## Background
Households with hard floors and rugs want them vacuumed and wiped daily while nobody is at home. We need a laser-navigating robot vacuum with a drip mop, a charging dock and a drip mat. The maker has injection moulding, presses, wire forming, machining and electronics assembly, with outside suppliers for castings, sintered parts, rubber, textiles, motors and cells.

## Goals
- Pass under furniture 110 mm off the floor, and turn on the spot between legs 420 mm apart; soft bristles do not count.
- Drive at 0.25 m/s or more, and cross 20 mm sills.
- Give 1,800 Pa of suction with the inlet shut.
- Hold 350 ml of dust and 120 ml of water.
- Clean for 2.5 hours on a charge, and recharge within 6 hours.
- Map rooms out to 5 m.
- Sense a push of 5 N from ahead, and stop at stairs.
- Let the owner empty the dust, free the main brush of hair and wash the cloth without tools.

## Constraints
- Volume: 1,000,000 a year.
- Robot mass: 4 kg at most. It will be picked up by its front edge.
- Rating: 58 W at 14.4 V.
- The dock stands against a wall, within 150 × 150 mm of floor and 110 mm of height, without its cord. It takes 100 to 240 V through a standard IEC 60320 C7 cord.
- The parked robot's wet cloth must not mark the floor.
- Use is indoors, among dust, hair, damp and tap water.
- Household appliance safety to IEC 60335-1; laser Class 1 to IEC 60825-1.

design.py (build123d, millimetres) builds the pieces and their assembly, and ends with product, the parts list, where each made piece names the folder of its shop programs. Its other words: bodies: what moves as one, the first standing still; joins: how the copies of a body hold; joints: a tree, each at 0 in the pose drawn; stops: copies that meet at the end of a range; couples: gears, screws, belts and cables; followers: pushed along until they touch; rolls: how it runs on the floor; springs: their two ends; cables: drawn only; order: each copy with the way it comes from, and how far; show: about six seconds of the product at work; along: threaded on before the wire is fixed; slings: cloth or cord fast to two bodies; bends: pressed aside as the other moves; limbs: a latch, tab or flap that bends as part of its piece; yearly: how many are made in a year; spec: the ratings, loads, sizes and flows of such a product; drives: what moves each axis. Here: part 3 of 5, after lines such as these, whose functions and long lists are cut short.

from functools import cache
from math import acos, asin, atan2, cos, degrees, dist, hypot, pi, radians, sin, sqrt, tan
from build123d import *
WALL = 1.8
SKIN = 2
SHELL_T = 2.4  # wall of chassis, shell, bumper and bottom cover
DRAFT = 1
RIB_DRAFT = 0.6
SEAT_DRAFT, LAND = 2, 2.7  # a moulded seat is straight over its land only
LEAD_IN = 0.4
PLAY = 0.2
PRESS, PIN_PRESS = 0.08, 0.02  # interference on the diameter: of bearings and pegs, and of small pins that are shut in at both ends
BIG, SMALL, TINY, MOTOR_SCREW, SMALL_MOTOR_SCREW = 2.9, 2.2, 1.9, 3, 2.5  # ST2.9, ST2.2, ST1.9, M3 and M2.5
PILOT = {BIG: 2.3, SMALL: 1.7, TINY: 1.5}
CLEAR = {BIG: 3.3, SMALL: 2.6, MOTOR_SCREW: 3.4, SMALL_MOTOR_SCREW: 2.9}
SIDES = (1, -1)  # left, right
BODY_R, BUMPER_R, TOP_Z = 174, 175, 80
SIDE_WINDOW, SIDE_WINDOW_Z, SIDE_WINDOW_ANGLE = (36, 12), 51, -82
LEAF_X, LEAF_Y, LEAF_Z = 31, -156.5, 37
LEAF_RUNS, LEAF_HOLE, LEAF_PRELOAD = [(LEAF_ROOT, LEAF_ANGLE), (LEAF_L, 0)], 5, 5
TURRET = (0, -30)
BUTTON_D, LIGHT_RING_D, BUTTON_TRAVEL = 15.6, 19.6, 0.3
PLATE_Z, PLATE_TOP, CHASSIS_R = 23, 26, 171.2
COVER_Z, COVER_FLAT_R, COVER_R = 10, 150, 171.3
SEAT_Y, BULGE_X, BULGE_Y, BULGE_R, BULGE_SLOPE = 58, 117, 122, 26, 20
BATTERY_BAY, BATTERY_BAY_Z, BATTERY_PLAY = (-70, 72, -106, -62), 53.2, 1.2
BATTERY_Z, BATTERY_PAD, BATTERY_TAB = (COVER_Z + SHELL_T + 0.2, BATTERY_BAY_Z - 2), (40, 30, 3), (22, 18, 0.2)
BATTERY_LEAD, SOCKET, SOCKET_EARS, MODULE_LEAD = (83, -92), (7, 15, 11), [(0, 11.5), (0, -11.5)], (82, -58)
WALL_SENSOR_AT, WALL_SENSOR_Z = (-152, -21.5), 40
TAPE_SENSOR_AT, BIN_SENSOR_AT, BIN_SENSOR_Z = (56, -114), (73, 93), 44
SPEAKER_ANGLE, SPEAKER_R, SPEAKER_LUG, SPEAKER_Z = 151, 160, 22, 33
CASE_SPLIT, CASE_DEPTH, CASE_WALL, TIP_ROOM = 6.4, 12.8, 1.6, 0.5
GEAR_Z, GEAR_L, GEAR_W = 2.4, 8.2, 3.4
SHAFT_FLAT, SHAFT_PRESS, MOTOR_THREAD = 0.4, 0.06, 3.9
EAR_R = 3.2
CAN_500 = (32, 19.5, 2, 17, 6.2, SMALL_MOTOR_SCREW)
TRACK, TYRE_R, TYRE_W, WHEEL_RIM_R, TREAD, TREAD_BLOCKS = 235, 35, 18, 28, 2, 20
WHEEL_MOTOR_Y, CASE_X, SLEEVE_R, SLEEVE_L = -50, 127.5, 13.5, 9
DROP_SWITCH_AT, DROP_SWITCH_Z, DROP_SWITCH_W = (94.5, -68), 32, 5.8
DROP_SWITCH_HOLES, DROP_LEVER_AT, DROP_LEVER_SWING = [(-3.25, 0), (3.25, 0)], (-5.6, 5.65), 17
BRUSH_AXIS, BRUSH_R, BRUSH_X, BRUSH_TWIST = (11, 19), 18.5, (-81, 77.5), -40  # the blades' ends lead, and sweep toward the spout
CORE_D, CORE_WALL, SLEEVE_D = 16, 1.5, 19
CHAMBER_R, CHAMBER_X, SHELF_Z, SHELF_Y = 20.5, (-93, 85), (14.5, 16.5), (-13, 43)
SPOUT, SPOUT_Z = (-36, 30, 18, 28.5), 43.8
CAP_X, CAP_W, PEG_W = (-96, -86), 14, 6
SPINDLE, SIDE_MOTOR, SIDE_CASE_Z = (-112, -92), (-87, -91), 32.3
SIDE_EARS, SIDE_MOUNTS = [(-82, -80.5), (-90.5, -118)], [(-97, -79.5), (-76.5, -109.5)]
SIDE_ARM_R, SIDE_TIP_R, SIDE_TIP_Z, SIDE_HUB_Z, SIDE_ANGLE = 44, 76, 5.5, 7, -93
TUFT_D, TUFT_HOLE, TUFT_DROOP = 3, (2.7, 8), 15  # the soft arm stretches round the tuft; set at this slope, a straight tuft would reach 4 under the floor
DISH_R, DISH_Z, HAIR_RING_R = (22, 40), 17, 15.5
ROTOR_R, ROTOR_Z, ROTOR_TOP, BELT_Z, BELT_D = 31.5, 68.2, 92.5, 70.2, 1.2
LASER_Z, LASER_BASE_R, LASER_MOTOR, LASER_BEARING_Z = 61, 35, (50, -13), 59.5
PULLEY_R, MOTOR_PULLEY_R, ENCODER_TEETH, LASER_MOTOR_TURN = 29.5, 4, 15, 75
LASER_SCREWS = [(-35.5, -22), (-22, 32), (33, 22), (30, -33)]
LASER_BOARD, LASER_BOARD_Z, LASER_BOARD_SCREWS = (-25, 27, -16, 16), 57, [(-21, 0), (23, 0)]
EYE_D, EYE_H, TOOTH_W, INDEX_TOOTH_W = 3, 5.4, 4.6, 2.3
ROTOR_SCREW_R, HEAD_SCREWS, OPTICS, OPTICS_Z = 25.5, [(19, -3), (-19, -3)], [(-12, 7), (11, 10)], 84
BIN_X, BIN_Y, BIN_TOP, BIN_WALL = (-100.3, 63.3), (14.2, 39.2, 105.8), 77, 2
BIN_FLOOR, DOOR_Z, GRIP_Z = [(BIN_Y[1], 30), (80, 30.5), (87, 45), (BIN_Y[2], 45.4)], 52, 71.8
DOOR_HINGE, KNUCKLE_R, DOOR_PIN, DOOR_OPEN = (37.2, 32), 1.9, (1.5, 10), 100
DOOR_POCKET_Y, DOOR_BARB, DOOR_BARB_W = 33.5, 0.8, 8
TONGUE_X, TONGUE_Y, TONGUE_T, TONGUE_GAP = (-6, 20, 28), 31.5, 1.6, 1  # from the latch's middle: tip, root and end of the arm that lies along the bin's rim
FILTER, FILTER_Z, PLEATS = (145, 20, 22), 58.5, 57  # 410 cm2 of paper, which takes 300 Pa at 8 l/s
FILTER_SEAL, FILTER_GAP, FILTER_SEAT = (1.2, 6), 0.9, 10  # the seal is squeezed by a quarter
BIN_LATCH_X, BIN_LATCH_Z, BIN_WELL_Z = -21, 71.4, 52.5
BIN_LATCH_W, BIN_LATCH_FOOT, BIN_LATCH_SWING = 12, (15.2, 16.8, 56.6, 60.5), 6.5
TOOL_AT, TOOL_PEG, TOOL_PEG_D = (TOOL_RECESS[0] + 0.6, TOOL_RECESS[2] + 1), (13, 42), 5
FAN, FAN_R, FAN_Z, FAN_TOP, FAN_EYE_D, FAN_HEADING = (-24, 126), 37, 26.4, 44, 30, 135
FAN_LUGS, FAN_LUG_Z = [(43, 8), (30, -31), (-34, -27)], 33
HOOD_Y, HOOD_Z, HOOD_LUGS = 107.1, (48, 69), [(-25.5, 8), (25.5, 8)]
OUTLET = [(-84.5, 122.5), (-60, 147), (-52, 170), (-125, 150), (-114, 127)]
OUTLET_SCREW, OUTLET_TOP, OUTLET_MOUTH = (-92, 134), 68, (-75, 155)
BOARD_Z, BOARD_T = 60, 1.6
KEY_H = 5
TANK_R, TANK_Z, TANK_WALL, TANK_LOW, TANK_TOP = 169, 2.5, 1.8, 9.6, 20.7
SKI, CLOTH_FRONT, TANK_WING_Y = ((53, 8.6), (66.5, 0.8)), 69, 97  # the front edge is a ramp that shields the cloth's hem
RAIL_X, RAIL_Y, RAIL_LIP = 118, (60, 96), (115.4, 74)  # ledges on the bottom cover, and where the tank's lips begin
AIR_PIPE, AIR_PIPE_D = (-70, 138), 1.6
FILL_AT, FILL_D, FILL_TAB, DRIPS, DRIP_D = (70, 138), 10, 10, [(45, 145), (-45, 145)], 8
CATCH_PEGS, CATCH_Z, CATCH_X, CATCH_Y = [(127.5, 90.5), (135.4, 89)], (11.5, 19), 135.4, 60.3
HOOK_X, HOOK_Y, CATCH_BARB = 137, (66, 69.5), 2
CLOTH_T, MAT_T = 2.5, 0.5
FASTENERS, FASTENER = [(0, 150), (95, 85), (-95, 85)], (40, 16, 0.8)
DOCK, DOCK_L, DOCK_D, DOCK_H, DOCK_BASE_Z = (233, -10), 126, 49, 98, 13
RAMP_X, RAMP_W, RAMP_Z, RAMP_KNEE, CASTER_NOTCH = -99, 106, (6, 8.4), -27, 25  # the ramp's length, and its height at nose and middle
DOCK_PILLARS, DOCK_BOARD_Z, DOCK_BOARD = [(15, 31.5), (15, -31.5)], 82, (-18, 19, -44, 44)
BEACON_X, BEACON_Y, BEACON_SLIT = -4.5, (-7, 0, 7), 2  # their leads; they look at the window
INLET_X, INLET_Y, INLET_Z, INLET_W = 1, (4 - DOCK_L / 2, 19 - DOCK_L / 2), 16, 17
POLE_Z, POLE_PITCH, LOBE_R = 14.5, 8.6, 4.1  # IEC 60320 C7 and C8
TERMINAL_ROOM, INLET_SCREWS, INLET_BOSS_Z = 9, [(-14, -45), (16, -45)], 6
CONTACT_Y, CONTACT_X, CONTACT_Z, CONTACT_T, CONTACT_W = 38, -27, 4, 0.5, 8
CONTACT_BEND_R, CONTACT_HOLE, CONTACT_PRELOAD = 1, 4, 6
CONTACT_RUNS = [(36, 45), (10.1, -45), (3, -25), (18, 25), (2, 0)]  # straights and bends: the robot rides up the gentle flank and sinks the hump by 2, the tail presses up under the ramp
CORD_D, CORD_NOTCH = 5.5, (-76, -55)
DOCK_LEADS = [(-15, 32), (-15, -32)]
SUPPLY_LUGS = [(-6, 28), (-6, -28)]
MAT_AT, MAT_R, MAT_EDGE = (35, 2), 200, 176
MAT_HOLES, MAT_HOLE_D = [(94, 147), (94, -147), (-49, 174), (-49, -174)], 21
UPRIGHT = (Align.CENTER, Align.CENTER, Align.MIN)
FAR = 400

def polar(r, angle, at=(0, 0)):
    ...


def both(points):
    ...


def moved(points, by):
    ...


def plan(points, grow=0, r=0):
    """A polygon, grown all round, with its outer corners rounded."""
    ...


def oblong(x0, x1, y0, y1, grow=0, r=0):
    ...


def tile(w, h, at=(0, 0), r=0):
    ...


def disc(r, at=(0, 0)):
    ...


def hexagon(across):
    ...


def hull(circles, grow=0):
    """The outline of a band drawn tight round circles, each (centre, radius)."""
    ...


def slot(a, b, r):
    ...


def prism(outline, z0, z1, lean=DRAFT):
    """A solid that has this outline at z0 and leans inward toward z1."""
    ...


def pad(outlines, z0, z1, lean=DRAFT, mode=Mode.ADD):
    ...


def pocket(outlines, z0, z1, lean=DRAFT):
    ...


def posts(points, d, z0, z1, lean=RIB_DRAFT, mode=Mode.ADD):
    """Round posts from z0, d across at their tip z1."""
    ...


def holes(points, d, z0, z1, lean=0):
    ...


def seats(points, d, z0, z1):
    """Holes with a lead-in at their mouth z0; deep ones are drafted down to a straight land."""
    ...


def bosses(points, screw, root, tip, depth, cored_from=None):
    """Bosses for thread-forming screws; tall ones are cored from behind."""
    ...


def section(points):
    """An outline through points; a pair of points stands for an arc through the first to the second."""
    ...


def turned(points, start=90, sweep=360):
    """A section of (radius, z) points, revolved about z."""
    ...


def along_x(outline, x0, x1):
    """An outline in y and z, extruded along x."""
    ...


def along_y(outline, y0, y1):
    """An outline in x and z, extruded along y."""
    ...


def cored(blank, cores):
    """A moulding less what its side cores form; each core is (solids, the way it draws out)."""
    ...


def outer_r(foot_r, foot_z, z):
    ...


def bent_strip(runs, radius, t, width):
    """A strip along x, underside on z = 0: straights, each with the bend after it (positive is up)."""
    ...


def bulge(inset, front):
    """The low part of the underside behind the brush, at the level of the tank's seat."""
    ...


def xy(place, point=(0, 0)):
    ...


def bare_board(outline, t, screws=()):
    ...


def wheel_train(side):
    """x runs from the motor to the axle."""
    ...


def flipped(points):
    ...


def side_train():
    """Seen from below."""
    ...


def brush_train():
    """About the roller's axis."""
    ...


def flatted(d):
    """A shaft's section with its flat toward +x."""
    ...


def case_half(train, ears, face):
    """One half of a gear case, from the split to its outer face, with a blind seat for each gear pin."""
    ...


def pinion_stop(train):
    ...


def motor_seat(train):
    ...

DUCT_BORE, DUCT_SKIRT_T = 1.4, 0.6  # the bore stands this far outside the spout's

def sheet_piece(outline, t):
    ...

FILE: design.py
def roller_plug():
    r = CORE_D / 2 - CORE_WALL - 0.05  # with room for the adhesive
    add(turned([(0, SKIN), (SLEEVE_D / 2 + 1, SKIN), (SLEEVE_D / 2 + 1, 0), (r, 0), (r, -LAND), (r - 0.08, -7.5), (r - LEAD_IN, -8), (r - 1.6, -8), (r - 1.8, -0.5), (0, -0.5)]))


def make_drive_plug():
    with BuildPart() as plug:
        roller_plug()
        add(prism(tile(PEG_W + 0.1, PEG_W + 0.1), SKIN, SKIN + 5, RIB_DRAFT) & turned([(0, SKIN), (5, SKIN), (5, SKIN + 3), (2.3, SKIN + 5), (0, SKIN + 5)]))
        holes([(0, 0)], 2.6, -0.5, SKIN + 3.3, DRAFT)
    return plug.part


def make_idle_plug():
    with BuildPart() as plug:
        roller_plug()
        posts([(0, 0)], 6, -0.5, -5)
        posts([(0, 0)], 5.2, SKIN, 7)
        seats([(0, 0)], 3 - 2 * PIN_PRESS, 7, -5)
    return plug.part


def make_roller_cap():
    length = CAP_X[1] - CAP_X[0]
    with BuildPart() as cap:
        pad(tile(CAP_W + 0.1, CAP_W + 0.1, r=3), length, 0, RIB_DRAFT)
        seats([(0, 0)], 10 - PRESS, length, length - 6)
        holes([(0, 0)], 8, length - 6, WALL, DRAFT)
    return cap.part


# ---------------------------------------------------------------- side brush

def make_side_case():
    train = side_train()
    with BuildPart() as case:
        case_half(train, flipped(SIDE_EARS + SIDE_MOUNTS), 0)
        seats(flipped(SIDE_EARS), PILOT[SMALL], CASE_SPLIT, 0.8)
        holes(flipped(SIDE_MOUNTS), CLEAR[SMALL], CASE_SPLIT, 0, DRAFT)
        posts(train.axes[-1:], 7, WALL, GEAR_Z - PLAY, 0)
        seats(train.axes[-1:], 4 + PLAY, GEAR_Z - PLAY, 0)
        motor_seat(train)
    return case.part


BUSH = (6, 9, 5)


def make_side_case_cover():
    train = side_train()
    spindle, end = train.axes[-1], CASE_DEPTH - WALL + BUSH[2]
    with BuildPart() as cover:
        case_half(train, flipped(SIDE_EARS + SIDE_MOUNTS), CASE_DEPTH)
        pinion_stop(train)
        pad(disc(HAIR_RING_R, spindle), CASE_DEPTH, end + 1)
        pocket(disc(HAIR_RING_R - 1.6, spindle), end + 1, CASE_DEPTH)
        posts([spindle], BUSH[1] + 3.2, CASE_DEPTH, end)
        seats([spindle], BUSH[1] - PRESS, CASE_DEPTH - WALL, end)
    return cover.part


TUFT_SEAT = Pos(SIDE_ARM_R, 0, SIDE_TIP_Z) * Rot(0, TUFT_DROOP, 0)  # x runs out of the arm's end, and down


@cache
def side_brush_blank():
    top, hub = SIDE_CASE_Z - 17, SIDE_HUB_Z
    seat = [(TUFT_SEAT * Pos(x, 0, z)).position for x, z in ((-12, -1.5), (-9, -2.5), (0, -2.5), (0, 2.5), (-9, 2.5), (-12, 1.3))]
    arm = plan([(8, top - 4.2), *[(p.X, p.Z) for p in seat], (11.2, top - 1.3), (8, top - 1.3)])
    flank = [(0, 2), (SIDE_ARM_R - 13, 2), (SIDE_ARM_R - 10, 2.6), (SIDE_TIP_R, 2.6)]
    with BuildPart() as brush:
        add(turned([(0, top), (11, top), (11, top - 1.5), (9.5, top - 5), (6, hub), (2.5, hub), (2.4, hub + 2.2), (0, hub + 2.2)]))
        add(turned([(4.6, top), (9.4, top), (8.2, top - 4), (4.8, top - 4.4)]), mode=Mode.SUBTRACT)
        with PolarLocations(0, 3):
            add(along_y(arm, -FAR, FAR) & prism(plan(flank + [(x, -y) for x, y in flank[::-1]]) - disc(9), 0, top, 0))
        pocket(hexagon(5.1), top, SIDE_CASE_Z - 21.5, RIB_DRAFT)  # the hexagon drives the brush, and the screw carries no torque
        holes([(0, 0)], CLEAR[SMALL], hub, top)
    return brush.part


def make_side_brush():
    with BuildPart() as brush:
        add(side_brush_blank())
        with PolarLocations(0, 3):
            add(TUFT_SEAT * along_x(disc(TUFT_HOLE[0] / 2), -TUFT_HOLE[1], 0), mode=Mode.SUBTRACT)
    return brush.part


# ---------------------------------------------------------------- laser scanner

def laser_motor_screws():
    return [polar(s * CAN_500[3] / 2, LASER_MOTOR_TURN, LASER_MOTOR) for s in SIDES]

def make_laser_base():
    top, seat = LASER_Z + SKIN, LASER_BEARING_Z
    with BuildPart() as base:
        pad([hull([((0, 0), LASER_BASE_R), (LASER_MOTOR, CAN_500[0] / 2)])] + [slot(p, (0, 0), 3) for p in LASER_SCREWS], LASER_Z, top, 0)
        add(turned([(LASER_BASE_R - WALL, top), (LASER_BASE_R - 0.2, top), (LASER_BASE_R - 0.3, ROTOR_Z), (LASER_BASE_R - WALL + 0.1, ROTOR_Z)]))
        widths = [INDEX_TOOTH_W] + [TOOTH_W] * (ENCODER_TEETH - 1)  # the narrow tooth, toward the nose, is the scan's zero
        pad([Rot(0, 0, 360 * k / ENCODER_TEETH - 90) * tile(1.2, w, (22.5, (w - TOOTH_W) / 2)) for k, w in enumerate(widths)], top, ROTOR_Z - 1.2)
        lobe = [((0, 0), LASER_BASE_R), (LASER_MOTOR, CAN_500[0] / 2)]
        pad((hull(lobe, -0.2) - hull(lobe, -WALL)) & oblong(36, FAR, -FAR, -2), top, ROTOR_Z)  # wall round the pulley
        posts([(0, 0)], 35.4, top, seat + 7, SEAT_DRAFT)
        posts([(0, 0)], 35.4, LASER_Z, seat - 1.4, SEAT_DRAFT)
        seats([(0, 0)], 32 - PRESS, seat + 7, seat)
        holes([(0, 0)], 29, seat, seat - 2, 5)
        bosses(LASER_BOARD_SCREWS, SMALL, LASER_Z, LASER_BOARD_Z, 5.4)
        holes(LASER_SCREWS, CLEAR[SMALL], LASER_Z, top)
        holes(laser_motor_screws(), CLEAR[CAN_500[5]], LASER_Z, top)
        holes([LASER_MOTOR], CAN_500[4] + PLAY, LASER_Z, top)
        pocket(oblong(44, 54, 6, 16, r=2), LASER_Z, top, 0)  # the brush motor floats up into it
    return base.part


DECK_TOP, COIL_Z = ROTOR_Z + 3.8, LASER_BOARD_Z + 7.8


def rotor_screws():
    return [polar(ROTOR_SCREW_R, a) for a in (30, 150, 270)]


def make_rotor_deck():
    """The belt runs between its flange and the cap's lip."""
    r, seat = PULLEY_R, LASER_BEARING_Z
    with BuildPart() as deck:
        add(turned([(7.9, seat), (10 - LEAD_IN, seat), (9.96, seat + LEAD_IN), (10 + PRESS / 2, seat + 7 - LAND), (10 + PRESS / 2, seat + 7), (11.4, seat + 7), (11.5, DECK_TOP - WALL), (r - WALL, DECK_TOP - WALL), (r - WALL + 0.1, ROTOR_Z),
                    (r + 1.8, ROTOR_Z), (r + 1.7, ROTOR_Z + 1), (r, ROTOR_Z + 1.2), (r, DECK_TOP), (8.1, DECK_TOP), (8, COIL_Z + LAND), (8, COIL_Z)]))
        bosses(HEAD_SCREWS, SMALL, DECK_TOP, DECK_TOP + 4, 5.4)
        bosses(rotor_screws(), SMALL, DECK_TOP, ROTOR_TOP - 8, 7, DECK_TOP - WALL)
        pocket(tile(5, 7.4, polar(22.5, 90)), DECK_TOP - WALL, DECK_TOP, 0)
    return deck.part


@cache
def rotor_cap_blank():
    r = ROTOR_R
    with BuildPart() as cap:
        add(turned([(r + 1, DECK_TOP), (r + 1, DECK_TOP + 1), (r, DECK_TOP + 1.4), (r - 0.35, ROTOR_TOP - 0.8), (r - 1.1, ROTOR_TOP), (0, ROTOR_TOP), (0, ROTOR_TOP - 1.5),
                    (r - 1.85, ROTOR_TOP - 1.5), (r - 1.5, DECK_TOP)], -90))
        posts(rotor_screws(), 6.6, ROTOR_TOP - 1.5, ROTOR_TOP - 8, RIB_DRAFT)
        holes(rotor_screws(), 4.5, ROTOR_TOP, ROTOR_TOP - 8 + WALL, RIB_DRAFT)
        holes(rotor_screws(), CLEAR[SMALL], ROTOR_TOP - 8, ROTOR_TOP)
    return cap.part


def rotor_cap_cores():
    return [([along_y(disc(d / 2, (x, OPTICS_Z)), 24, ROTOR_R + 6) for x, d in OPTICS], (0, 1, 0))]


def make_rotor_cap():
    return cored(rotor_cap_blank(), rotor_cap_cores())


@cache
def laser_pulley_blank():
    """Its axis is x, from the belt's plane."""
    r = MOTOR_PULLEY_R
    with BuildPart() as pulley:
        with BuildSketch():
            Polygon((-4.5, 0), (-4.5, 2.4), (-1.9, 2.5), (-1.8, r + 1.3), (-1, r + 1.3), (-0.6, r), (0.6, r), (1, r + 1.3), (1.8, r + 1.3), (2, 0), align=None)
        revolve(axis=Axis.X)
    return pulley.part


def laser_pulley_cores():
    return [([along_x(flatted(CAN_500[2] - SHAFT_PRESS), 1, -9)], (-1, 0, 0))]


def make_laser_pulley():
    return cored(laser_pulley_blank(), laser_pulley_cores())


def make_laser_board():
    return bare_board(oblong(*LASER_BOARD), BOARD_T, LASER_BOARD_SCREWS)


# ---------------------------------------------------------------- bin and air path
# Bin, door and hood are drawn as they leave the mould: y is the robot's z, and z its -y.

FACING = Plane.XZ.location
BIN_MIDDLE = sum(BIN_X) / 2


def bin_box(inset, front):
    """The bin's body, from y = front to its rear, in the robot's frame."""
    (_, z0), (y1, z1), (y2, z2), (rear, z3) = BIN_FLOOR
    side = [(front, z0 + inset), (y1 - inset / 2, z1 + inset), (y2 - inset / 2, z2 + inset), (rear, z3 + inset), (rear, BIN_TOP), (front, BIN_TOP)]
    across = FACING * prism(oblong(*BIN_X, z0 - 5, BIN_TOP, -inset, 3), -front, inset - rear, RIB_DRAFT)
    return along_x(plan(side), -FAR, FAR) & across


def knuckle(tail, x0, x1):
    """Round about the door's hinge toward the front, and closed by these points behind it; in the mould's frame."""
    (y, z), r = DOOR_HINGE, KNUCKLE_R
    return FACING.inverse() * along_x(section([(y, z + r), [(y - r, z), (y, z - r)], *tail]), *sorted((x0, x1)))


def door_pin_cores(d, depth):
    return [([FACING.inverse() * along_x(disc(d / 2, DOOR_HINGE), x - s * depth, x + s * 6)], (s, 0, 0)) for s, x in zip((-1, 1), BIN_X)]


def upright(outline, z0, z1, lean=RIB_DRAFT):
    """A prism along the robot's z, in the mould's frame."""
    return FACING.inverse() * prism(outline, z0, z1, lean)


def tongue_outline(grow=0):
    return oblong(BIN_LATCH_X + TONGUE_X[0], BIN_LATCH_X + TONGUE_X[2], TONGUE_Y, BIN_Y[1], grow)


@cache
def bin_blank():
    rear, (w, h, _) = -BIN_Y[2], FILTER
    grip = (BIN_MIDDLE - 22, BIN_MIDDLE + 18, GRIP_Z, BIN_TOP + 3)
    seat, (_, z), r = (w + 2 * FILTER_GAP, h + 2 * FILTER_GAP), DOOR_HINGE, KNUCKLE_R
    with BuildPart() as body:
        add(FACING.inverse() * bin_box(0, BIN_Y[1]))
        add(FACING.inverse() * bin_box(BIN_WALL, BIN_Y[1]), mode=Mode.SUBTRACT)
        pad(oblong(grip[0] - BIN_WALL, grip[1] + BIN_WALL, grip[2] - BIN_WALL, BIN_TOP - 1.4), rear + BIN_WALL, rear + 11 + BIN_WALL, RIB_DRAFT)
        pocket(oblong(*grip, r=2), rear, rear + 11)
        # the filter's seat, and the windows behind it
        pad(tile(seat[0] + 3, seat[1] + 3, (BIN_MIDDLE, FILTER_Z)), rear + BIN_WALL, rear + BIN_WALL + FILTER_SEAT, RIB_DRAFT)
        pocket(tile(*seat, (BIN_MIDDLE, FILTER_Z), 1), rear + BIN_WALL, rear + BIN_WALL + FILTER_SEAT, -RIB_DRAFT)
        pocket([tile(45, h - 4, (BIN_MIDDLE + k * 47.5, FILTER_Z), 1.5) for k in (-1, 0, 1)], rear, rear + BIN_WALL, 0)
        # lugs for the door's hinge, and the tongue that a fingertip lifts off the door's barb with 2 N
        add([knuckle([(BIN_Y[1], z - r), (BIN_Y[1], z + r)], x - s * 0.1, x - s * (BIN_WALL - 0.1)) for s, x in zip((-1, 1), BIN_X)])
        pad(oblong(BIN_LATCH_X + TONGUE_X[0], BIN_LATCH_X + TONGUE_X[2], BIN_TOP - TONGUE_T, BIN_TOP), -BIN_Y[1], -TONGUE_Y, RIB_DRAFT)
    return body.part


def bin_cores():
    """The holes for the hinge pins, and the slit that frees the tongue from the rim and takes the door's barb."""
    (tip, root, _), rim, catch, notch = TONGUE_X, BIN_Y[1], DOOR_POCKET_Y + 0.7, DOOR_BARB_W / 2 + 1
    window = plan(moved([(tip - 1, catch), (notch, catch), (notch, rim - TONGUE_GAP), (root, rim - TONGUE_GAP), (root, rim), (tip - 1, rim)], (BIN_LATCH_X, 0)))
    return [*door_pin_cores(DOOR_PIN[0] + 0.1, BIN_WALL + 0.5), ([upright(window, BIN_TOP + 6, BIN_TOP - BIN_WALL, 0)], (0, 1, 0))]


def make_bin():
    return cored(bin_blank(), bin_cores())


@cache
def bin_door_blank():
    front, back, floor = -BIN_Y[0], -BIN_Y[1], BIN_FLOOR[0][1]
    z, r = DOOR_HINGE[1], KNUCKLE_R
    # the underside of the latch's pocket slopes, and turns the dirt back into the bin through a throat of 10
    deflector = plan([(BIN_Y[0], DOOR_Z + 2), (19.2, DOOR_Z + 2), (19.3, 58.8), (23.6, 66.2), (DOOR_POCKET_Y + WALL, 66.4), (DOOR_POCKET_Y + WALL, BIN_TOP), (BIN_Y[0], BIN_TOP)])
    latch_box = FACING.inverse() * along_x(deflector, -FAR, FAR) & prism(tile(26 + 2 * WALL + 0.4, FAR, (BIN_LATCH_X, 0)), front, back, RIB_DRAFT)
    with BuildPart() as door:
        pad(oblong(*BIN_X, floor - 5, BIN_TOP, r=3) & oblong(-FAR, FAR, z - 0.3, FAR), back, back + WALL, 0)
        pad(oblong(*BIN_X, DOOR_Z, BIN_TOP, r=3), back + WALL, front, RIB_DRAFT)
        add(prism(oblong(*BIN_X, DOOR_Z, BIN_TOP, -BIN_WALL - 1.6, 4.2), back, front - WALL, RIB_DRAFT) - latch_box, mode=Mode.SUBTRACT)
        lip = (BIN_X[0], BIN_X[1], floor, BIN_TOP - 0.15)
        pad(oblong(*lip, -BIN_WALL - 0.15, 3), back, back - 2.5, 0)
        pocket(oblong(*lip, -BIN_WALL - 1.4, 4.2), back - 2.5, back, 0)
        for s, x in zip((-1, 1), BIN_X):
            pocket(tile(2 * (BIN_WALL + 0.1), 2 * r + 0.8, (x, z)), back, back + WALL, 0)
            add(knuckle([polar(r, -45, DOOR_HINGE), (BIN_Y[1], z - 0.3), (BIN_Y[1], z + r)], x - s * (BIN_WALL + 0.1), x - s * (DOOR_PIN[1] + WALL)))
        # two ribs bear on the well's wall and keep the bin against the hood's gasket
        add([along_x(plan([(DOOR_Z + 2, front - 0.2), (DOOR_Z + 6, front + 0.4), (DOOR_Z + 12, front + 0.4), (DOOR_Z + 12, front - 0.2)]), x - 1, x + 1) for x in (BIN_X[0] + 20, BIN_X[1] - 30)])
    return door.part


def latch_foot(grow=0):
    (y0, y1, _, _), end = BIN_LATCH_FOOT, BIN_LATCH_W / 2 - 1
    y, r = (y0 + y1) / 2, (y1 - y0) / 2
    return hull([((y, -end), r - 0.05), ((y, 0), r), ((y, end), r - 0.05)], grow)


def bin_door_cores():
    """The inlet; the latch's pocket and socket, the barb's recess and the two sunk fields of the top; and the holes for the hinge pins."""
    x, over, (_, _, z0, z1) = BIN_LATCH_X, BIN_TOP + 6, BIN_LATCH_FOOT
    floor = FACING.inverse() * along_x(plan([(0, z1), (18.2, z1), (22.5, 68), (BIN_Y[1], 68), (BIN_Y[1], over), (0, over)]), -FAR, FAR)
    room = upright(oblong(x - 13, x + 13, BIN_Y[0] - 2, DOOR_POCKET_Y), over, z1) & floor
    socket = upright(Pos(x, 0) * Rot(0, 0, 90) * latch_foot(), z1 + 1, z0, 0)
    low, face = BIN_TOP - TONGUE_T - PLAY, DOOR_POCKET_Y + 0.9
    barb = FACING.inverse() * along_x(plan([(face, low), (face, low + PLAY + DOOR_BARB), (face + 1, low + PLAY + DOOR_BARB), (face + 3.4, low)]), x - DOOR_BARB_W / 2, x + DOOR_BARB_W / 2)
    recess = upright(tongue_outline(0.6), over, low) - barb
    fields = [upright(oblong(a, b, BIN_Y[0] + 3, BIN_Y[1] - 3, r=2), over, BIN_TOP - 1) for a, b in ((BIN_X[0] + 4, x - 16), (x + 16, BIN_X[1] - 4))]
    return [([upright(oblong(*SPOUT, 0.6, 1), DOOR_Z - 6, DOOR_Z + 4)], (0, -1, 0)), ([room, socket, recess, *fields], (0, 1, 0)), *door_pin_cores(DOOR_PIN[0] - PIN_PRESS, DOOR_PIN[1] + 0.1)]


def make_bin_door():
    return cored(bin_door_blank(), bin_door_cores())


def make_bin_latch():
    """A leaf with a barb and a finger bar; 3 N toward the bin's rear grip frees it. x is the robot's y, y its z."""
    (y0, y1, z0, z1), top, tip = BIN_LATCH_FOOT, BIN_LATCH_Z - 0.1, BIN_Y[0] - 1.4
    front, back = y0 + 0.3, y1 - 0.3
    leaf = plan([(front, z1 + 0.1), (back, z1 + 0.1), (back, top - 1.5), (23.5, top - 1.5), (23.5, BIN_TOP - PLAY), (22, BIN_TOP - PLAY), (22, top), (tip, top), (tip, top - 0.6), (front, top - 4.4)])
    with BuildPart() as latch:
        for s in SIDES:
            pad(leaf, 0, s * BIN_LATCH_W / 2, RIB_DRAFT)
        add(along_y(latch_foot(PIN_PRESS), z0, z1 + 0.4))
    return latch.part


@cache
def fan_hood_blank():
    (fx, fy), (z0, z1), half = FAN, HOOD_Z, FILTER[0] / 2 + 1
    def funnel(t):
        outline = plan([(BIN_MIDDLE - half + t, HOOD_Y), (BIN_MIDDLE + half - t, HOOD_Y), (BIN_MIDDLE + half - t - 0.1, HOOD_Y + 5 - t), (fx + 20.5 - t, fy - t), (fx + 19.5 - t, fy + 19 - t),
                        (fx - 19.5 + t, fy + 19 - t), (fx - 20.5 + t, fy - t), (BIN_MIDDLE - half + t + 0.1, HOOD_Y + 5 - t)])
        return (FACING.inverse() * prism(outline, 0, 100, 0)) & prism(oblong(-FAR, FAR, z0 - 0.2 + t, z1 - t), -HOOD_Y, -fy - 25, RIB_DRAFT)
    with BuildPart() as hood:
        add(funnel(0))
        pad([oblong(*sorted((fx + x * 0.6, fx + x * 1.14)), z0 - 0.1, z0 + 0.3 + WALL) for x, _ in HOOD_LUGS], -HOOD_Y - 8, -fy - HOOD_LUGS[0][1] - 3.5, RIB_DRAFT)
        add(funnel(WALL), mode=Mode.SUBTRACT)
    return hood.part


def fan_hood_cores():
    ports = [(FAN, FAN_EYE_D)] + [(p, CLEAR[SMALL]) for p in moved(HOOD_LUGS, FAN)]
    return [([FACING.inverse() * prism(disc(d / 2, p), HOOD_Z[0] - 6, HOOD_Z[0] + 2.4, 0) for p, d in ports], (0, -1, 0))]


def make_fan_hood():
    return cored(fan_hood_blank(), fan_hood_cores())


GASKET_T, INLET_GASKET_T, PAD_RUBBER_T = 2, 2.5, 1.5  # the foam is squeezed by a third
HOOD_GASKET = (FILTER[0] + 4, HOOD_Z[1] - HOOD_Z[0] + 1.6, 3.2)  # width, height, band
FAN_GASKET_D = (FAN_EYE_D, FAN_EYE_D + 6.2)
FAN_WASHER_D = (3, 9)


def make_hood_gasket():
    w, h, band = HOOD_GASKET
    return sheet_piece(tile(w, h, r=1) - tile(w - 2 * band, h - 2 * band, r=1), GASKET_T)


def make_inlet_gasket():
    return sheet_piece(oblong(*SPOUT, 3.8, 1) - oblong(*SPOUT, DUCT_BORE, 1), INLET_GASKET_T)


def make_fan_gasket():
    return sheet_piece(disc(FAN_GASKET_D[1] / 2) - disc(FAN_GASKET_D[0] / 2), GASKET_T)


def make_fan_washer():
    return sheet_piece(disc(FAN_WASHER_D[1] / 2) - disc(FAN_WASHER_D[0] / 2), PAD_RUBBER_T)


NOZZLE = (27, 23, 46)  # offset from the fan's axis, width, length


def fan_place():
    return Pos(FAN) * Rot(0, 0, FAN_HEADING)


def make_outlet_duct():
    wall = turned([(0, 0), (BODY_R - SHELL_T + 0.2, 0), (outer_r(BODY_R - SHELL_T + 0.2, 0, 80), 80), (0, 80)], -90)
    with BuildPart() as duct:
        pad(plan(OUTLET), PLATE_TOP, OUTLET_TOP)
        pocket(plan(OUTLET, -WALL), PLATE_TOP, OUTLET_TOP - WALL)
        add(wall, mode=Mode.INTERSECT)
        pocket(fan_place() * oblong(30, NOZZLE[2] + 2, NOZZLE[0] - NOZZLE[1] / 2 - 0.6, NOZZLE[0] + NOZZLE[1] / 2 + 0.6), PLATE_TOP, FAN_TOP + 0.3)
        holes([OUTLET_SCREW], CLEAR[SMALL], OUTLET_TOP - WALL, OUTLET_TOP)
    return duct.part


def make_cleaning_tool():
    """A comb with a hook that pulls hair off the roller; it has no blade"""
    w, length, h = 26, 76, 5.4
    with BuildPart() as tool:
        pad(oblong(0, w, 0, length, r=2.5), 0, h)
        pocket(oblong(0, w, 12, length, -1.6, 2.5), 0, h - 1.6)
        pocket(plan([(-1, 2), (15, 3.6), (15, 5.4), (-1, 10)]), 0, h, -DRAFT)
        holes([(w - 5.5, 6)], 7, 0, h, DRAFT)
        posts([TOOL_PEG], TOOL_PEG_D + 2.6, h - 1.6, 0)  # grips a peg in its recess
        seats([TOOL_PEG], TOOL_PEG_D, 0, LAND + 0.3)
        pad([tile(1.3, 16, (2.8 + 2.55 * k, length + 6.5)) for k in range(9)], 0, 2.6, 0)
    return tool.part


# ---------------------------------------------------------------- water tank and cloth

def tank_outline(grow=0):
    x = BULGE_X - 5
    return disc(TANK_R + grow) & plan([(-x, 70), (x, 70), (x, TANK_WING_Y), (180, TANK_WING_Y), (180, 180), (-180, 180), (-180, TANK_WING_Y), (-x, TANK_WING_Y)], grow)


def cloth_outline():
    return disc(TANK_R) & oblong(-FAR, FAR, CLOTH_FRONT, FAR)


def make_tank_base():
    top, ((y0, z0), (y1, z1)) = TANK_Z + TANK_WALL, SKI
    side = plan([(y0, z0 + 0.8), (y0, z0), (y1, z1), (CLOTH_FRONT - 0.3, z1), (CLOTH_FRONT - 0.2, TANK_Z), (FAR, TANK_Z), (FAR, top), (y1 - 2.5, top), (y0 + 2.2, z0 + 0.8)])
    guide, ledge = RAIL_X + 0.25, COVER_Z + SHELL_T + PLAY
    with BuildPart() as base:
        add(along_x(side, -FAR, FAR) & prism(disc(TANK_R + 0.1), 0, COVER_Z))
        # at each side a lip lies on the rail, and a shoe ahead of it bears under the rail and against its edge
        for s in SIDES:
            span = lambda a, b: sorted((s * a, s * b))
            lip = plan([(s * x, z) for x, z in ((guide + 0.1, top), (guide + 2.3, top), (guide + 2.15, ledge + 2.2), (RAIL_LIP[0], ledge + 2.2), (RAIL_LIP[0], ledge), (guide, ledge))])
            add(along_y(lip, 0, FAR) & prism(oblong(-FAR, FAR, RAIL_LIP[1], RAIL_Y[1]), top, TANK_TOP, RIB_DRAFT))
            pocket(oblong(*span(RAIL_LIP[0] - 0.3, guide + 0.1), RAIL_LIP[1] - 0.3, RAIL_Y[1] + 0.3), TANK_Z, top, 0)
            pad(oblong(*span(guide - 0.05, guide + 2.1), y1 - 2, y1 + 4), top, ledge + 1, RIB_DRAFT)
            pad(oblong(*span(RAIL_X - 6, guide + 1), y1 - 1.5, y1 + 0.3), top, COVER_Z - PLAY, RIB_DRAFT)
        pad(tank_outline(-TANK_WALL - 0.2), top, top + 1, 0)  # locates the top for welding
        pocket(tank_outline(-TANK_WALL - 1.3), top + 1, top, 0)
        # air comes in through the cloth and up this pipe, so a wet cloth slows the flow
        posts([AIR_PIPE], AIR_PIPE_D + 2.4, top, TANK_TOP - TANK_WALL - 0.8)
        holes([AIR_PIPE], AIR_PIPE_D, TANK_Z, TANK_TOP - TANK_WALL - 0.8, RIB_DRAFT)
        posts(DRIPS, DRIP_D + 3, top, top + 2.5)
        pocket([tile(DRIP_D + 4, 2, p) for p in DRIPS], top + 2.5, top)  # the last of the water reaches the wicks through these
        seats(DRIPS, DRIP_D - 0.5, TANK_Z, top + 2.5)
        pocket([tile(*FASTENER[:2], p, 2) for p in FASTENERS], TANK_Z, TANK_Z + 0.5, 0)
        posts(both(CATCH_PEGS), 4.4, top, CATCH_Z[0])
        posts(both(CATCH_PEGS), 3 + PRESS, CATCH_Z[0], CATCH_Z[1], 0)
    return base.part


def make_tank_top():
    foot, nail = TANK_Z + TANK_WALL, (FILL_AT[0] - FILL_TAB - 5, FILL_AT[1])
    def body(t):
        return prism(tank_outline(-t), foot, TANK_TOP - t) - prism(bulge(-1 - t, 0), TANK_TOP, TANK_LOW - t, DRAFT)
    with BuildPart() as tank:
        add(body(0))
        add(body(TANK_WALL), mode=Mode.SUBTRACT)
        posts([FILL_AT], FILL_D + 9, TANK_TOP - TANK_WALL, TANK_TOP - 4.5)
        pad(slot(FILL_AT, nail, 6), TANK_TOP - TANK_WALL, TANK_TOP - 2 - TANK_WALL)
        holes([FILL_AT], FILL_D + 6, TANK_TOP, TANK_TOP - 2, DRAFT)
        pocket(slot(FILL_AT, nail, 4.2), TANK_TOP, TANK_TOP - 2)
        seats([FILL_AT], FILL_D, TANK_TOP - 2, TANK_TOP - 4.5)
    return tank.part


def make_fill_plug():
    r = FILL_D / 2 + 0.25
    with BuildPart() as plug:
        add(turned([(0, 1.8), (r + 2.2, 1.8), (r + 2.2, 0), (r, 0), (r, -2.6), (r + 0.35, -3), (r - 0.8, -4.8), (r - 2.2, -4.8), (r - 2.3, 0), (0, 0)]))  # the bead catches under the boss
        pad(slot((0, 0), (-FILL_TAB, 0), 3), 1.8, 0, 0)  # pull tab
    return plug.part


def make_tank_catch():
    """A spring arm with a barb and a finger pad; turned over, it serves the other side."""
    x, y, half = CATCH_X, CATCH_Y, (CATCH_Z[1] - CATCH_Z[0]) / 2
    arm = plan([(x - 0.8, y), (x + 0.8, y), (HOOK_X + CATCH_BARB - 0.1, HOOK_Y[0] - 1), (HOOK_X + CATCH_BARB - 0.1, HOOK_Y[0] - PLAY), (x + 0.8, HOOK_Y[0] - PLAY), (x + 0.8, 71), (153, 71), (153, 73.4), (x + 0.8, 73.4),
                (x + 0.8, CATCH_PEGS[1][1]), (x - 0.8, CATCH_PEGS[1][1])])
    button = (disc(TANK_R + 0.5) - disc(TANK_R - 1.7)) & oblong(0, FAR, 68, 86)
    with BuildPart() as catch:
        for z in (half, -half):
            pad([arm & disc(TANK_R - 0.5), button, slot(*CATCH_PEGS, 3.1)], 0, z, RIB_DRAFT)
        holes(CATCH_PEGS, 3, -half, half)
    return catch.part


def make_cloth():
    return sheet_piece(cloth_outline(), CLOTH_T)


# ---------------------------------------------------------------- dock and mat

def tower(grow=0):
    run = (DOCK_L - DOCK_D) / 2
    return slot((0, -run), (0, run), DOCK_D / 2 + grow)


def tower_wall(inset, top):
    return prism(tower(0.4 - inset), DOCK_BASE_Z, top, RIB_DRAFT)


def inlet_arch(grow):
    r = INLET_W / 2 + grow
    return section([(INLET_X - r - 0.3, -1), (INLET_X + r + 0.3, -1), (INLET_X + r, INLET_Z), [(INLET_X, INLET_Z + r), (INLET_X - r, INLET_Z)]])


WINDOW_TOP = DOCK_H - 2.4


def window_zone(grow=0):
    return prism(oblong(-FAR, grow - 1, -FAR, FAR), 0, WINDOW_TOP + grow, RIB_DRAFT)


def make_dock_body():
    with BuildPart() as body:
        add(tower_wall(0, DOCK_H))
        chamfer(body.edges().group_by(Axis.Z)[-1], 0.6)
        add(tower_wall(SKIN, DOCK_H - SKIN), mode=Mode.SUBTRACT)
        add(window_zone(), mode=Mode.SUBTRACT)
        add(along_y(inlet_arch(SKIN), -DOCK_L, -DOCK_L / 2 + 8), mode=Mode.SUBTRACT)
        bosses(DOCK_PILLARS, BIG, DOCK_H - SKIN, DOCK_BOARD_Z + BOARD_T, 10)
        pocket(tile(2, 6), DOCK_H - SKIN, DOCK_H, 0)
    return body.part


def make_dock_window():
    with BuildPart() as window:
        add(tower_wall(0, WINDOW_TOP))
        add(tower_wall(SKIN, WINDOW_TOP), mode=Mode.SUBTRACT)
        add(window_zone(-0.05), mode=Mode.INTERSECT)
        add(along_y(inlet_arch(SKIN), -DOCK_L, -DOCK_L / 2 + 8), mode=Mode.SUBTRACT)
    return window.part


def make_dock_light():
    with BuildPart() as pipe:
        pad(tile(2 + PRESS, 6 + PRESS), DOCK_H - SKIN, DOCK_H, 0)
        pad(tile(3.6, 7.6), DOCK_H - SKIN, DOCK_BOARD_Z + BOARD_T + 2.5)
    return pipe.part


def make_dock_base():
    run = (DOCK_L - DOCK_D) / 2
    nose = [((RAMP_X + 10, s * (RAMP_W / 2 - 10)), 10) for s in SIDES]
    def body(t):
        outline = hull([((0, s * run), DOCK_D / 2 + 0.6) for s in SIDES] + nose, -t)
        crown = ((RAMP_X + RAMP_KNEE) / 2, RAMP_Z[1] - t)
        slope = section([(RAMP_X - 1, -1), (FAR, -1), (FAR, DOCK_BASE_Z - t), (RAMP_KNEE, DOCK_BASE_Z - t), [crown, (RAMP_X - 1, RAMP_Z[0] - t)]])
        notch = prism(oblong(RAMP_X - 20, RAMP_KNEE - 20, -CASTER_NOTCH, CASTER_NOTCH, t, 15), -1, DOCK_BASE_Z + 1, -DRAFT)
        return (prism(outline, 0, DOCK_BASE_Z + 1) & along_y(slope, -FAR, FAR)) - notch
    with BuildPart() as base:
        add(body(0))
        pad(tower(-SKIN + 0.1), DOCK_BASE_Z, DOCK_BASE_Z + 2.5, 0)  # locates body and window
        pocket(tower(-SKIN - 1.4), DOCK_BASE_Z + 2.5, DOCK_BASE_Z, 0)
        add(along_y(inlet_arch(SKIN - 0.1), -DOCK_L / 2 - 1, INLET_Y[1] + 2) & prism(tower(0.5), 0.5, 35))
        add(body(SKIN), mode=Mode.SUBTRACT)
        add(along_y(inlet_arch(0), -DOCK_L, INLET_Y[1] + 2.5), mode=Mode.SUBTRACT)
        pocket(oblong(INLET_X - 5, INLET_X + 5, INLET_Y[1], INLET_Y[1] + TERMINAL_ROOM), DOCK_BASE_Z, DOCK_BASE_Z - SKIN, 0)
        bosses(INLET_SCREWS, SMALL, DOCK_BASE_Z - SKIN, INLET_BOSS_Z, 5.6)
        # ribs before and behind the inlet take the plug's push and pull
        jambs = [tile(3, 1.6, (INLET_X + s * (INLET_W / 2 + 0.2), y)) for s in SIDES for y in (INLET_Y[0] - 0.85, INLET_Y[1] + 0.85)]
        add([prism(jamb, INLET_Z + 6, DOCK_BASE_Z - SKIN, RIB_DRAFT) & along_y(inlet_arch(0.5), -DOCK_L, 0) for jamb in jambs])
        pocket([oblong(*CORD_NOTCH, -RAMP_W / 2 - 5, 3 - RAMP_W / 2), tile(6, 12, (DOCK_D / 2, -2))], 0, CORD_D + 0.5)  # the spare cord passes under the base
        # pillars, bosses and windows for the contacts
        posts(DOCK_PILLARS, 9.6, DOCK_BASE_Z, DOCK_BOARD_Z)
        holes(DOCK_PILLARS, 6.2, DOCK_BASE_Z - SKIN, DOCK_BOARD_Z - SKIN, RIB_DRAFT)
        holes(DOCK_PILLARS, CLEAR[BIG], DOCK_BASE_Z, DOCK_BOARD_Z)
        bosses(SUPPLY_LUGS, SMALL, DOCK_BASE_Z, DOCK_BASE_Z + 5, 6)
        bosses([(CONTACT_X - CONTACT_HOLE, s * CONTACT_Y) for s in SIDES], SMALL, DOCK_BASE_Z - SKIN, CONTACT_Z + CONTACT_T, 6.5)
        pocket([oblong(-92.5, -56, s * CONTACT_Y - CONTACT_W / 2 - 0.6, s * CONTACT_Y + CONTACT_W / 2 + 0.6, r=0.8) for s in SIDES], DOCK_BASE_Z, 0, -DRAFT)
        holes(DOCK_LEADS, 4, DOCK_BASE_Z - SKIN, DOCK_BASE_Z)
    return base.part


def make_inlet_cover():
    """A tray that carries the inlet and shuts the mains room from below."""
    room = (INLET_X - INLET_W / 2 - 0.4, INLET_X + INLET_W / 2 + 0.4, INLET_Y[0] + 1.5, INLET_Y[1] + TERMINAL_ROOM)
    with BuildPart() as cover:
        pad(oblong(*room, WALL - PLAY) & oblong(-FAR, FAR, room[2], FAR), PLAY, DOCK_BASE_Z - SKIN, RIB_DRAFT)
        pocket(oblong(*room[:2], -FAR, room[3]), SKIN, DOCK_BASE_Z, -RIB_DRAFT)
        pad(oblong(room[0] + 0.6, room[1] - 0.6, INLET_Y[0] - 2.5, room[2] + 1), PLAY, SKIN, 0)
        pad([slot(p, (x, p[1]), EAR_R) - oblong(room[0] - 0.8, room[1] + 0.8, -FAR, FAR) for p, x in zip(INLET_SCREWS, room)], PLAY, INLET_BOSS_Z, RIB_DRAFT)
        holes(INLET_SCREWS, 4.4, PLAY, INLET_BOSS_Z - WALL, RIB_DRAFT)
        holes(INLET_SCREWS, CLEAR[SMALL], INLET_BOSS_Z - WALL, INLET_BOSS_Z)
    return cover.part


def make_beacon_shade():
    """It hangs under the roof: the middle beacon shines through its slit, and its wings cut each outer one off at the dock's centre line."""
    roof, front, wing = DOCK_H - SKIN, 3 - DOCK_D / 2, BEACON_Y[2] - 0.4
    with BuildPart() as shade:
        pad(oblong(front, BEACON_X + 1.5, -wing - 5, wing + 5), roof, roof - 1.5, 0)
        for s in SIDES:
            vane = [(front, BEACON_SLIT / 2), (front, wing), (front + 1.4, wing), (front + 1.4, 4.1), (BEACON_X + 1.5, 4.1), (BEACON_X + 1.5, 2.7), (front + 1.4, 2.7), (front + 1.4, BEACON_SLIT / 2)]
            pad(plan([(x, s * y) for x, y in vane]), roof - 1.5, DOCK_BOARD_Z + BOARD_T + PLAY, RIB_DRAFT)
    return shade.part


def make_dock_contact():
    with BuildPart() as contact:
        add(bent_strip(CONTACT_RUNS, CONTACT_BEND_R, CONTACT_T, CONTACT_W))
        holes([(CONTACT_HOLE, 0)], CLEAR[SMALL], 0, CONTACT_T)
    return contact.part


def make_dock_board():
    with BuildPart() as board:
        pad(oblong(*DOCK_BOARD), 0, BOARD_T, 0)
        holes(DOCK_PILLARS, 3.2, 0, BOARD_T)
    return board.part


def make_mat():
    notch = oblong(DOCK[0] + RAMP_X - 1, FAR, DOCK[1] - DOCK_L / 2, DOCK[1] + DOCK_L / 2)
    return sheet_piece((disc(MAT_R, MAT_AT) & oblong(-FAR, MAT_EDGE, -FAR, FAR)) - notch - [disc(MAT_HOLE_D / 2, p) for p in moved(MAT_HOLES, MAT_AT)], MAT_T)


# ---------------------------------------------------------------- bought parts

def pan_screw(d, length, head_d, head_h, point):
    with BuildPart() as screw:
        add(turned([(0, -length), (d / 2 - point / 3, -length), (d / 2, point - length), (d / 2, 0), (head_d / 2, 0), (head_d / 2, head_h * 0.55), (head_d / 3, head_h), (0, head_h)]))
        pocket([tile(d, d / 4), tile(d / 4, d)], head_h, head_h * 0.45, 0)
    return screw.part


def big_screw(length=9.5):
    return pan_screw(BIG, length, 5.5, 2.4, 2.3)


def small_screw(length=6.5):
    return pan_screw(SMALL, length, 4.2, 1.8, 1.7)


def motor_screw():
    return pan_screw(MOTOR_SCREW, 5, 5.6, 2.4, 0.3)


def small_motor_screw():
    return pan_screw(SMALL_MOTOR_SCREW, 5, 5, 2.1, 0.3)


def flanged_screw():
    head = small_screw()
    with BuildPart() as screw:
        add(head)
        posts([(0, 0)], 6, 0, 0.6, 0)
    return screw.part


def pin(d, length):
    with BuildPart() as dowel:
        Cylinder(d / 2, length, align=UPRIGHT)
        chamfer(dowel.edges().filter_by(GeomType.CIRCLE), d / 10)
    return dowel.part


def ring(bore, outside, width):
    with BuildPart() as bush:
        Cylinder(outside / 2, width, align=UPRIGHT)
        Cylinder(bore / 2, width, align=UPRIGHT, mode=Mode.SUBTRACT)
    return bush.part


def bearing(bore, outside, width):
    """Inner and outer ring."""
    race = bore + 0.32 * (outside - bore)
    return ring(bore, race, width), ring(race + 0.1, outside, width)


def motor_can(can, encoder=False):
    """The shaft leaves the face z = 0; the screw holes lie on x."""
    d, length, shaft, circle, boss, thread = can
    with BuildPart() as motor:
        add(turned([(0, 1.6), (boss / 2, 1.6), (boss / 2, 0), (d / 2 - 0.6, 0), (d / 2, -0.6), (d / 2, -length), (0, -length)]))
        if encoder:
            posts([(0, 0)], d - 2, -length, -length - 1.6, 0)
            posts([(0, 0)], 14, -length - 1.6, -length - 6, 0)
        else:
            posts([(0, 0)], 7, -length, -length - 1.5, 0)
            pad([tile(0.6, 2.4, (s * d / 3, 0)) for s in SIDES], -length, -length - 3, 0)
        holes([(s * circle / 2, 0) for s in SIDES], thread, 0, -MOTOR_THREAD)
        holes([(0, 0)], shaft + 0.1, 2, 1 - length)
        holes([(0, 0)], d - 7, -4, 4 - length)
    return motor.part


def motor_rotor(can, reach, flat=GEAR_W + 0.6):
    d, length, shaft, *_ = can
    with BuildPart() as rotor:
        posts([(0, 0)], shaft, 1.2 - length, reach - flat, 0)
        pad(flatted(shaft), reach - flat, reach, 0)
        posts([(0, 0)], d - 8, 4.2 - length, -4.2, 0)
    return rotor.part


def fan_housing():
    """The nozzle points along x."""
    offset, width, length = NOZZLE
    turn = lambda points: [xy(Rot(0, 0, -FAN_HEADING), p) for p in points]
    with BuildPart() as housing:
        pad([disc(FAN_R), oblong(0, length, offset - width / 2, offset + width / 2)], FAN_Z, FAN_TOP, 0)
        pad([slot(p, (0, 0), 4) for p in turn(FAN_LUGS)], FAN_LUG_Z, FAN_LUG_Z + WALL, 0)
        posts([(0, 0)], FAN_GASKET_D[1], FAN_TOP, HOOD_Z[0] - 1.4, 0)
        pocket([disc(FAN_R - 1.5), oblong(0, length, offset - width / 2 + 1.5, offset + width / 2 - 1.5)], FAN_Z + 1.5, FAN_TOP - 1.5, 0)
        holes([(0, 0)], FAN_EYE_D, FAN_TOP - 2, HOOD_Z[0])
        posts([(0, 0)], 19, FAN_Z + 1.5, FAN_Z + 9, 0)
        bosses(turn(HOOD_LUGS), SMALL, FAN_TOP, HOOD_Z[0] + 0.1, 5.2)
        holes(turn(FAN_LUGS), CLEAR[SMALL], FAN_LUG_Z, FAN_LUG_Z + WALL)
    return housing.part

def fan_impeller():
    """Seen from above it turns clockwise, into the nozzle, and its blades lean back."""
    low, high, r = FAN_Z + 1.7, FAN_TOP - 1.7, 30
    with BuildPart() as impeller:
        posts([(0, 0)], 2 * r, low, low + 2, 0)
        posts([(0, 0)], 23, low, FAN_Z + 11, 0)
        add(Pos(0, 0, high - 1.2) * ring(FAN_EYE_D, 2 * r, 1.2))
        with PolarLocations(0, 9):
            pad(slot(polar(16, 0), polar(r - 1, 38), 0.5), low + 2, high - 1.2, 0)
        holes([(0, 0)], 19.2, low, FAN_Z + 9.2)
    return impeller.part


def battery():
    x0, x1, y0, y1 = BATTERY_BAY
    with BuildPart() as pack:
        pad(oblong(x0, x1, y0, y1, -BATTERY_PLAY, 5), *BATTERY_Z, 0)
        fillet(pack.edges().filter_by(Plane.XY), 2)
    return pack.part


def battery_socket():
    w, length, h = SOCKET
    with BuildPart() as socket:
        pad(tile(w - PLAY, length - PLAY, r=1), PLATE_Z, PLATE_TOP, 0)
        pad(slot(*SOCKET_EARS, 2.8), PLATE_TOP, PLATE_TOP + WALL, 0)
        holes(SOCKET_EARS, CLEAR[SMALL], PLATE_TOP, PLATE_TOP + WALL)
        pad(tile(w + 2, length + 2, r=1), PLATE_TOP, PLATE_Z + h, 0)
        pocket(tile(w - 2, length - 2), PLATE_Z, PLATE_Z + 2, 0)
    return socket.part


def laser_belt():
    path = hull([((0, 0), PULLEY_R), (LASER_MOTOR, MOTOR_PULLEY_R)], BELT_D / 2).wire()
    with BuildPart() as belt:
        with BuildSketch(Plane(path @ 0, z_dir=path % 0)):
            Circle(BELT_D / 2)
        sweep(path=path)
    return belt.part


def ranging_head():
    """Laser and line camera on their board, with the light barrier that reads the teeth, and the emitter that sends its data down the coils' bore."""
    z = DECK_TOP + 4
    with BuildPart() as head:
        pad(plan([(-23, -9), (-12, -20), (12, -20), (23, -9), (23, 3), (15, 20), (4, 26), (-4, 26), (-15, 20), (-23, 3)]), z, z + WALL, 0)
        pad(oblong(-16, 16, 2, 14), z + WALL, OPTICS_Z + 5.5, 0)
        add([along_y(disc(d / 2 - 0.5, (x, OPTICS_Z)), 10, 23) for x, d in OPTICS])
        pad(tile(4.4, 6.8, polar(22.5, 90)), z, ROTOR_Z - 3.5, 0)
        pocket(tile(5, 2.8, polar(22.3, 90)), ROTOR_Z - 3.5, ROTOR_Z + 0.5, 0)
        holes(HEAD_SCREWS, CLEAR[SMALL], z, z + WALL)
        posts([(0, 0)], EYE_D, z, COIL_Z + 0.5, 0)
    return head.part


def photodiode():
    """It stands on the coil's side of the laser board, and looks up at the head's emitter, 3 mm away."""
    r = EYE_D / 2
    with BuildPart() as diode:
        add(turned([(0, 0), (r + 0.3, 0), (r + 0.3, 1), (r, 1), (r, EYE_H - r), [polar(r, 45, (0, EYE_H - r)), (0, EYE_H)]]))
    return diode.part


def drop_switch():
    """Body and lever of a D2F switch; the lever is pressed home by the wheel's motor while the robot stands."""
    (x, y), w = DROP_LEVER_AT, DROP_SWITCH_W
    with BuildPart() as body:
        pad(oblong(-6.4, 6.4, -1.5, 5), 0, w, 0)
        for z in (0, w - 0.9):
            pad(oblong(-6.4, -4.8, 5, y + 0.6), z, z + 0.9, 0)
        holes(DROP_SWITCH_HOLES, 2, 0, w)
    with BuildPart() as lever:
        pad([disc(0.5, DROP_LEVER_AT), oblong(x, x + 12.8, y - 0.15, y + 0.15)], 0.95, w - 0.95, 0)
    return body.part, lever.part


def tabbed_sensor(w, h, near, far):
    """A sensor that looks along -y, screwed down through its tab at the origin."""
    with BuildPart() as sensor:
        pad([oblong(-3, 3, -near - 1, 3)], 0, WALL, 0)
        pad(oblong(-w / 2, w / 2, -far, -near), 0, h, 0)
        holes([(0, 0)], CLEAR[SMALL], 0, WALL)
    return sensor.part


def light_barrier():
    with BuildPart() as barrier:
        add(tabbed_sensor(8, 10, 3.5, 9.6))
        pocket(tile(3.4, 20, (0, -8)), 10, 3.5, 0)
    return barrier.part


def speaker():
    with BuildPart() as box:
        pad(tile(2 * SPEAKER_LUG + 6, 6, r=2), 0, WALL, 0)
        pad(tile(36, 10, r=2), 0, 28, 0)
        add(along_y(disc(12, (0, 14)), -5, -3.5), mode=Mode.SUBTRACT)
        holes([(s * SPEAKER_LUG, 0) for s in SIDES], CLEAR[SMALL], 0, WALL)
    return box.part


def key_switch():
    """Body and stem of a 6 x 6 tactile switch."""
    with BuildPart() as body:
        pad(tile(6, 6), 0, 3.5, 0)
        holes([(0, 0)], 3.6, 3.5, 2 - BUTTON_TRAVEL)
    with BuildPart() as stem:
        posts([(0, 0)], 3.5, 2, KEY_H, 0)
    return body.part, stem.part


def pleated_filter():
    w, h, t = FILTER
    pleats = [(-w / 2 + 0.8 + k * (w - 1.6) / (2 * PLEATS), t - 1.8 if k % 2 else 0.2) for k in range(2 * PLEATS + 1)]
    with BuildPart() as element:
        pad(tile(w, h) - tile(w - 2, h - 2), 0, t, 0)
        add(along_y(plan(pleats + [(x, z + 1.6) for x, z in pleats[::-1]]), 0.5 - h / 2, h / 2 - 0.5))
    return element.part


def filter_seal():
    (w, h, _), (t, length) = FILTER, FILTER_SEAL
    return sheet_piece(tile(w + 2 * t, h + 2 * t, r=t + 0.1) - tile(w, h), length)


def bristle_tuft():
    stations = [(2, SIDE_TIP_Z - 2 * tan(radians(TUFT_DROOP)), 3.4, 3.5), (11, 2.7, 4.4, 2.8), (21, 1.1, 6.7, 2.1), (SIDE_TIP_R - SIDE_ARM_R, 0.75, 11.2, 1.5)]
    with BuildPart() as tuft:
        for x, z, w, h in stations:
            with BuildSketch(Plane.YZ.offset(SIDE_ARM_R + x)):
                with Locations((0, z)):
                    Ellipse(w / 2, h / 2)
        loft(ruled=True)
        add(TUFT_SEAT * along_x(disc(TUFT_D / 2), -TUFT_HOLE[1], 2.6))
    return tuft.part


def dock_supply():
    with BuildPart() as supply:
        pad(tile(6, 2 * SUPPLY_LUGS[0][1] + 6, (SUPPLY_LUGS[0][0], 0)), 0, WALL, 0)
        pad(tile(32, 49, r=2), 0, 56, 0)
        holes(SUPPLY_LUGS, CLEAR[SMALL], 0, WALL)
    return supply.part


POLES = [(INLET_X, POLE_Z + s * POLE_PITCH / 2) for s in SIDES]


def figure_eight(grow):
    return disc(LOBE_R + grow, POLES[0]) + tile(5 + 2 * grow, POLE_PITCH, (INLET_X, POLE_Z)) + disc(LOBE_R + grow, POLES[1])


def mains_inlet():
    """IEC 60320 C8, with insulating sleeves over its two tags."""
    with BuildPart() as inlet:
        add(along_y(inlet_arch(-0.05) & oblong(-FAR, FAR, SKIN, FAR), *INLET_Y))
        add(along_y(figure_eight(0), INLET_Y[0], INLET_Y[1] - 2), mode=Mode.SUBTRACT)
        add([along_y(disc(1.18, p), INLET_Y[0] + 2, INLET_Y[1] - 2) for p in POLES])
        add([along_y(disc(2, p), INLET_Y[1], INLET_Y[1] + 6) for p in POLES])
    return inlet.part


PLUG_END = INLET_Y[0] - 23


def mains_plug():
    """IEC 60320 C7, with its bend relief."""
    with BuildPart() as plug:
        add(along_y(figure_eight(PRESS / 2), INLET_Y[0], INLET_Y[1] - 2))
        add([along_y(disc(1.18, p), INLET_Y[0] + 1, INLET_Y[1] - 2) for p in POLES], mode=Mode.SUBTRACT)
        for y, w, h in ((INLET_Y[0], 13, 18), (INLET_Y[0] - 14, 9.5, 12)):
            with BuildSketch(Plane.XZ.offset(-y)):
                with Locations((INLET_X, POLE_Z)):
                    SlotOverall(h, w, rotation=90)
        loft()
        for k in range(6):
            add(along_y(disc(4.5 - 0.15 * k - 0.35 * (k % 2 == 0), (INLET_X, POLE_Z)), INLET_Y[0] - 14 - k * 1.5, INLET_Y[0] - 14 - (k + 1) * 1.5))
    return plug.part


# ---------------------------------------------------------------- places

X, Y, Z = (1, 0, 0), (0, 1, 0), (0, 0, 1)
ABOVE, BELOW = (0, 0, 1), (0, 0, -1)
DOWN = Rot(180, 0, 0)
LASER, DOCK_AT, SIDE_CASE = Pos(TURRET), Pos(DOCK), Pos(0, 0, SIDE_CASE_Z) * DOWN
WHEEL_TRAINS, SIDE_TRAIN, BRUSH_TRAIN = [wheel_train(s) for s in SIDES], side_train(), brush_train()


def across(x, y, z, side=1):
    """z along the robot's x, outward on that side; x along its y."""
    return Plane((x * side, y, z), x_dir=(0, 1, 0), z_dir=(side, 0, 0)).location


ARMS = [across(CASE_X, WHEEL_MOTOR_Y, TYRE_R, s) for s in SIDES]
BRUSH_CASE = across(CHAMBER_X[1], *BRUSH_AXIS)
CASES = [*zip(ARMS, WHEEL_TRAINS), (SIDE_CASE, SIDE_TRAIN), (BRUSH_CASE, BRUSH_TRAIN)]
WHEELS = [case * train.place(4, TRACK / 2 - TYRE_W / 2 - CASE_X) for case, train in CASES[:2]]
MOTORS = [case * Pos(train.axes[0]) * Rot(0, 0, train.screw_angle) for case, train in CASES] + [LASER * Pos(*LASER_MOTOR, LASER_Z) * Rot(0, 0, LASER_MOTOR_TURN)]
SIDE_BRUSH = Pos(SPINDLE) * Rot(0, 0, SIDE_ANGLE)
LEAVES = [Plane((s * (LEAF_X - LEAF_HOLE), LEAF_Y, LEAF_Z), x_dir=(s, 0, 0), z_dir=(0, -1, 0)).location for s in SIDES]
CONTACTS = [DOCK_AT * Pos(CONTACT_X, s * CONTACT_Y, CONTACT_Z) * Rot(0, 0, 180) for s in SIDES]
WALL_SENSOR = Pos(*WALL_SENSOR_AT, WALL_SENSOR_Z) * Rot(0, 0, SIDE_WINDOW_ANGLE)
DROP_SWITCHES = [Pos(*DROP_SWITCH_AT, DROP_SWITCH_Z), Pos(-DROP_SWITCH_AT[0], DROP_SWITCH_AT[1], DROP_SWITCH_Z + DROP_SWITCH_W) * Rot(0, 180, 0)]
BIN_SENSOR = Pos(*BIN_SENSOR_AT, BIN_SENSOR_Z) * Rot(0, 0, -90)
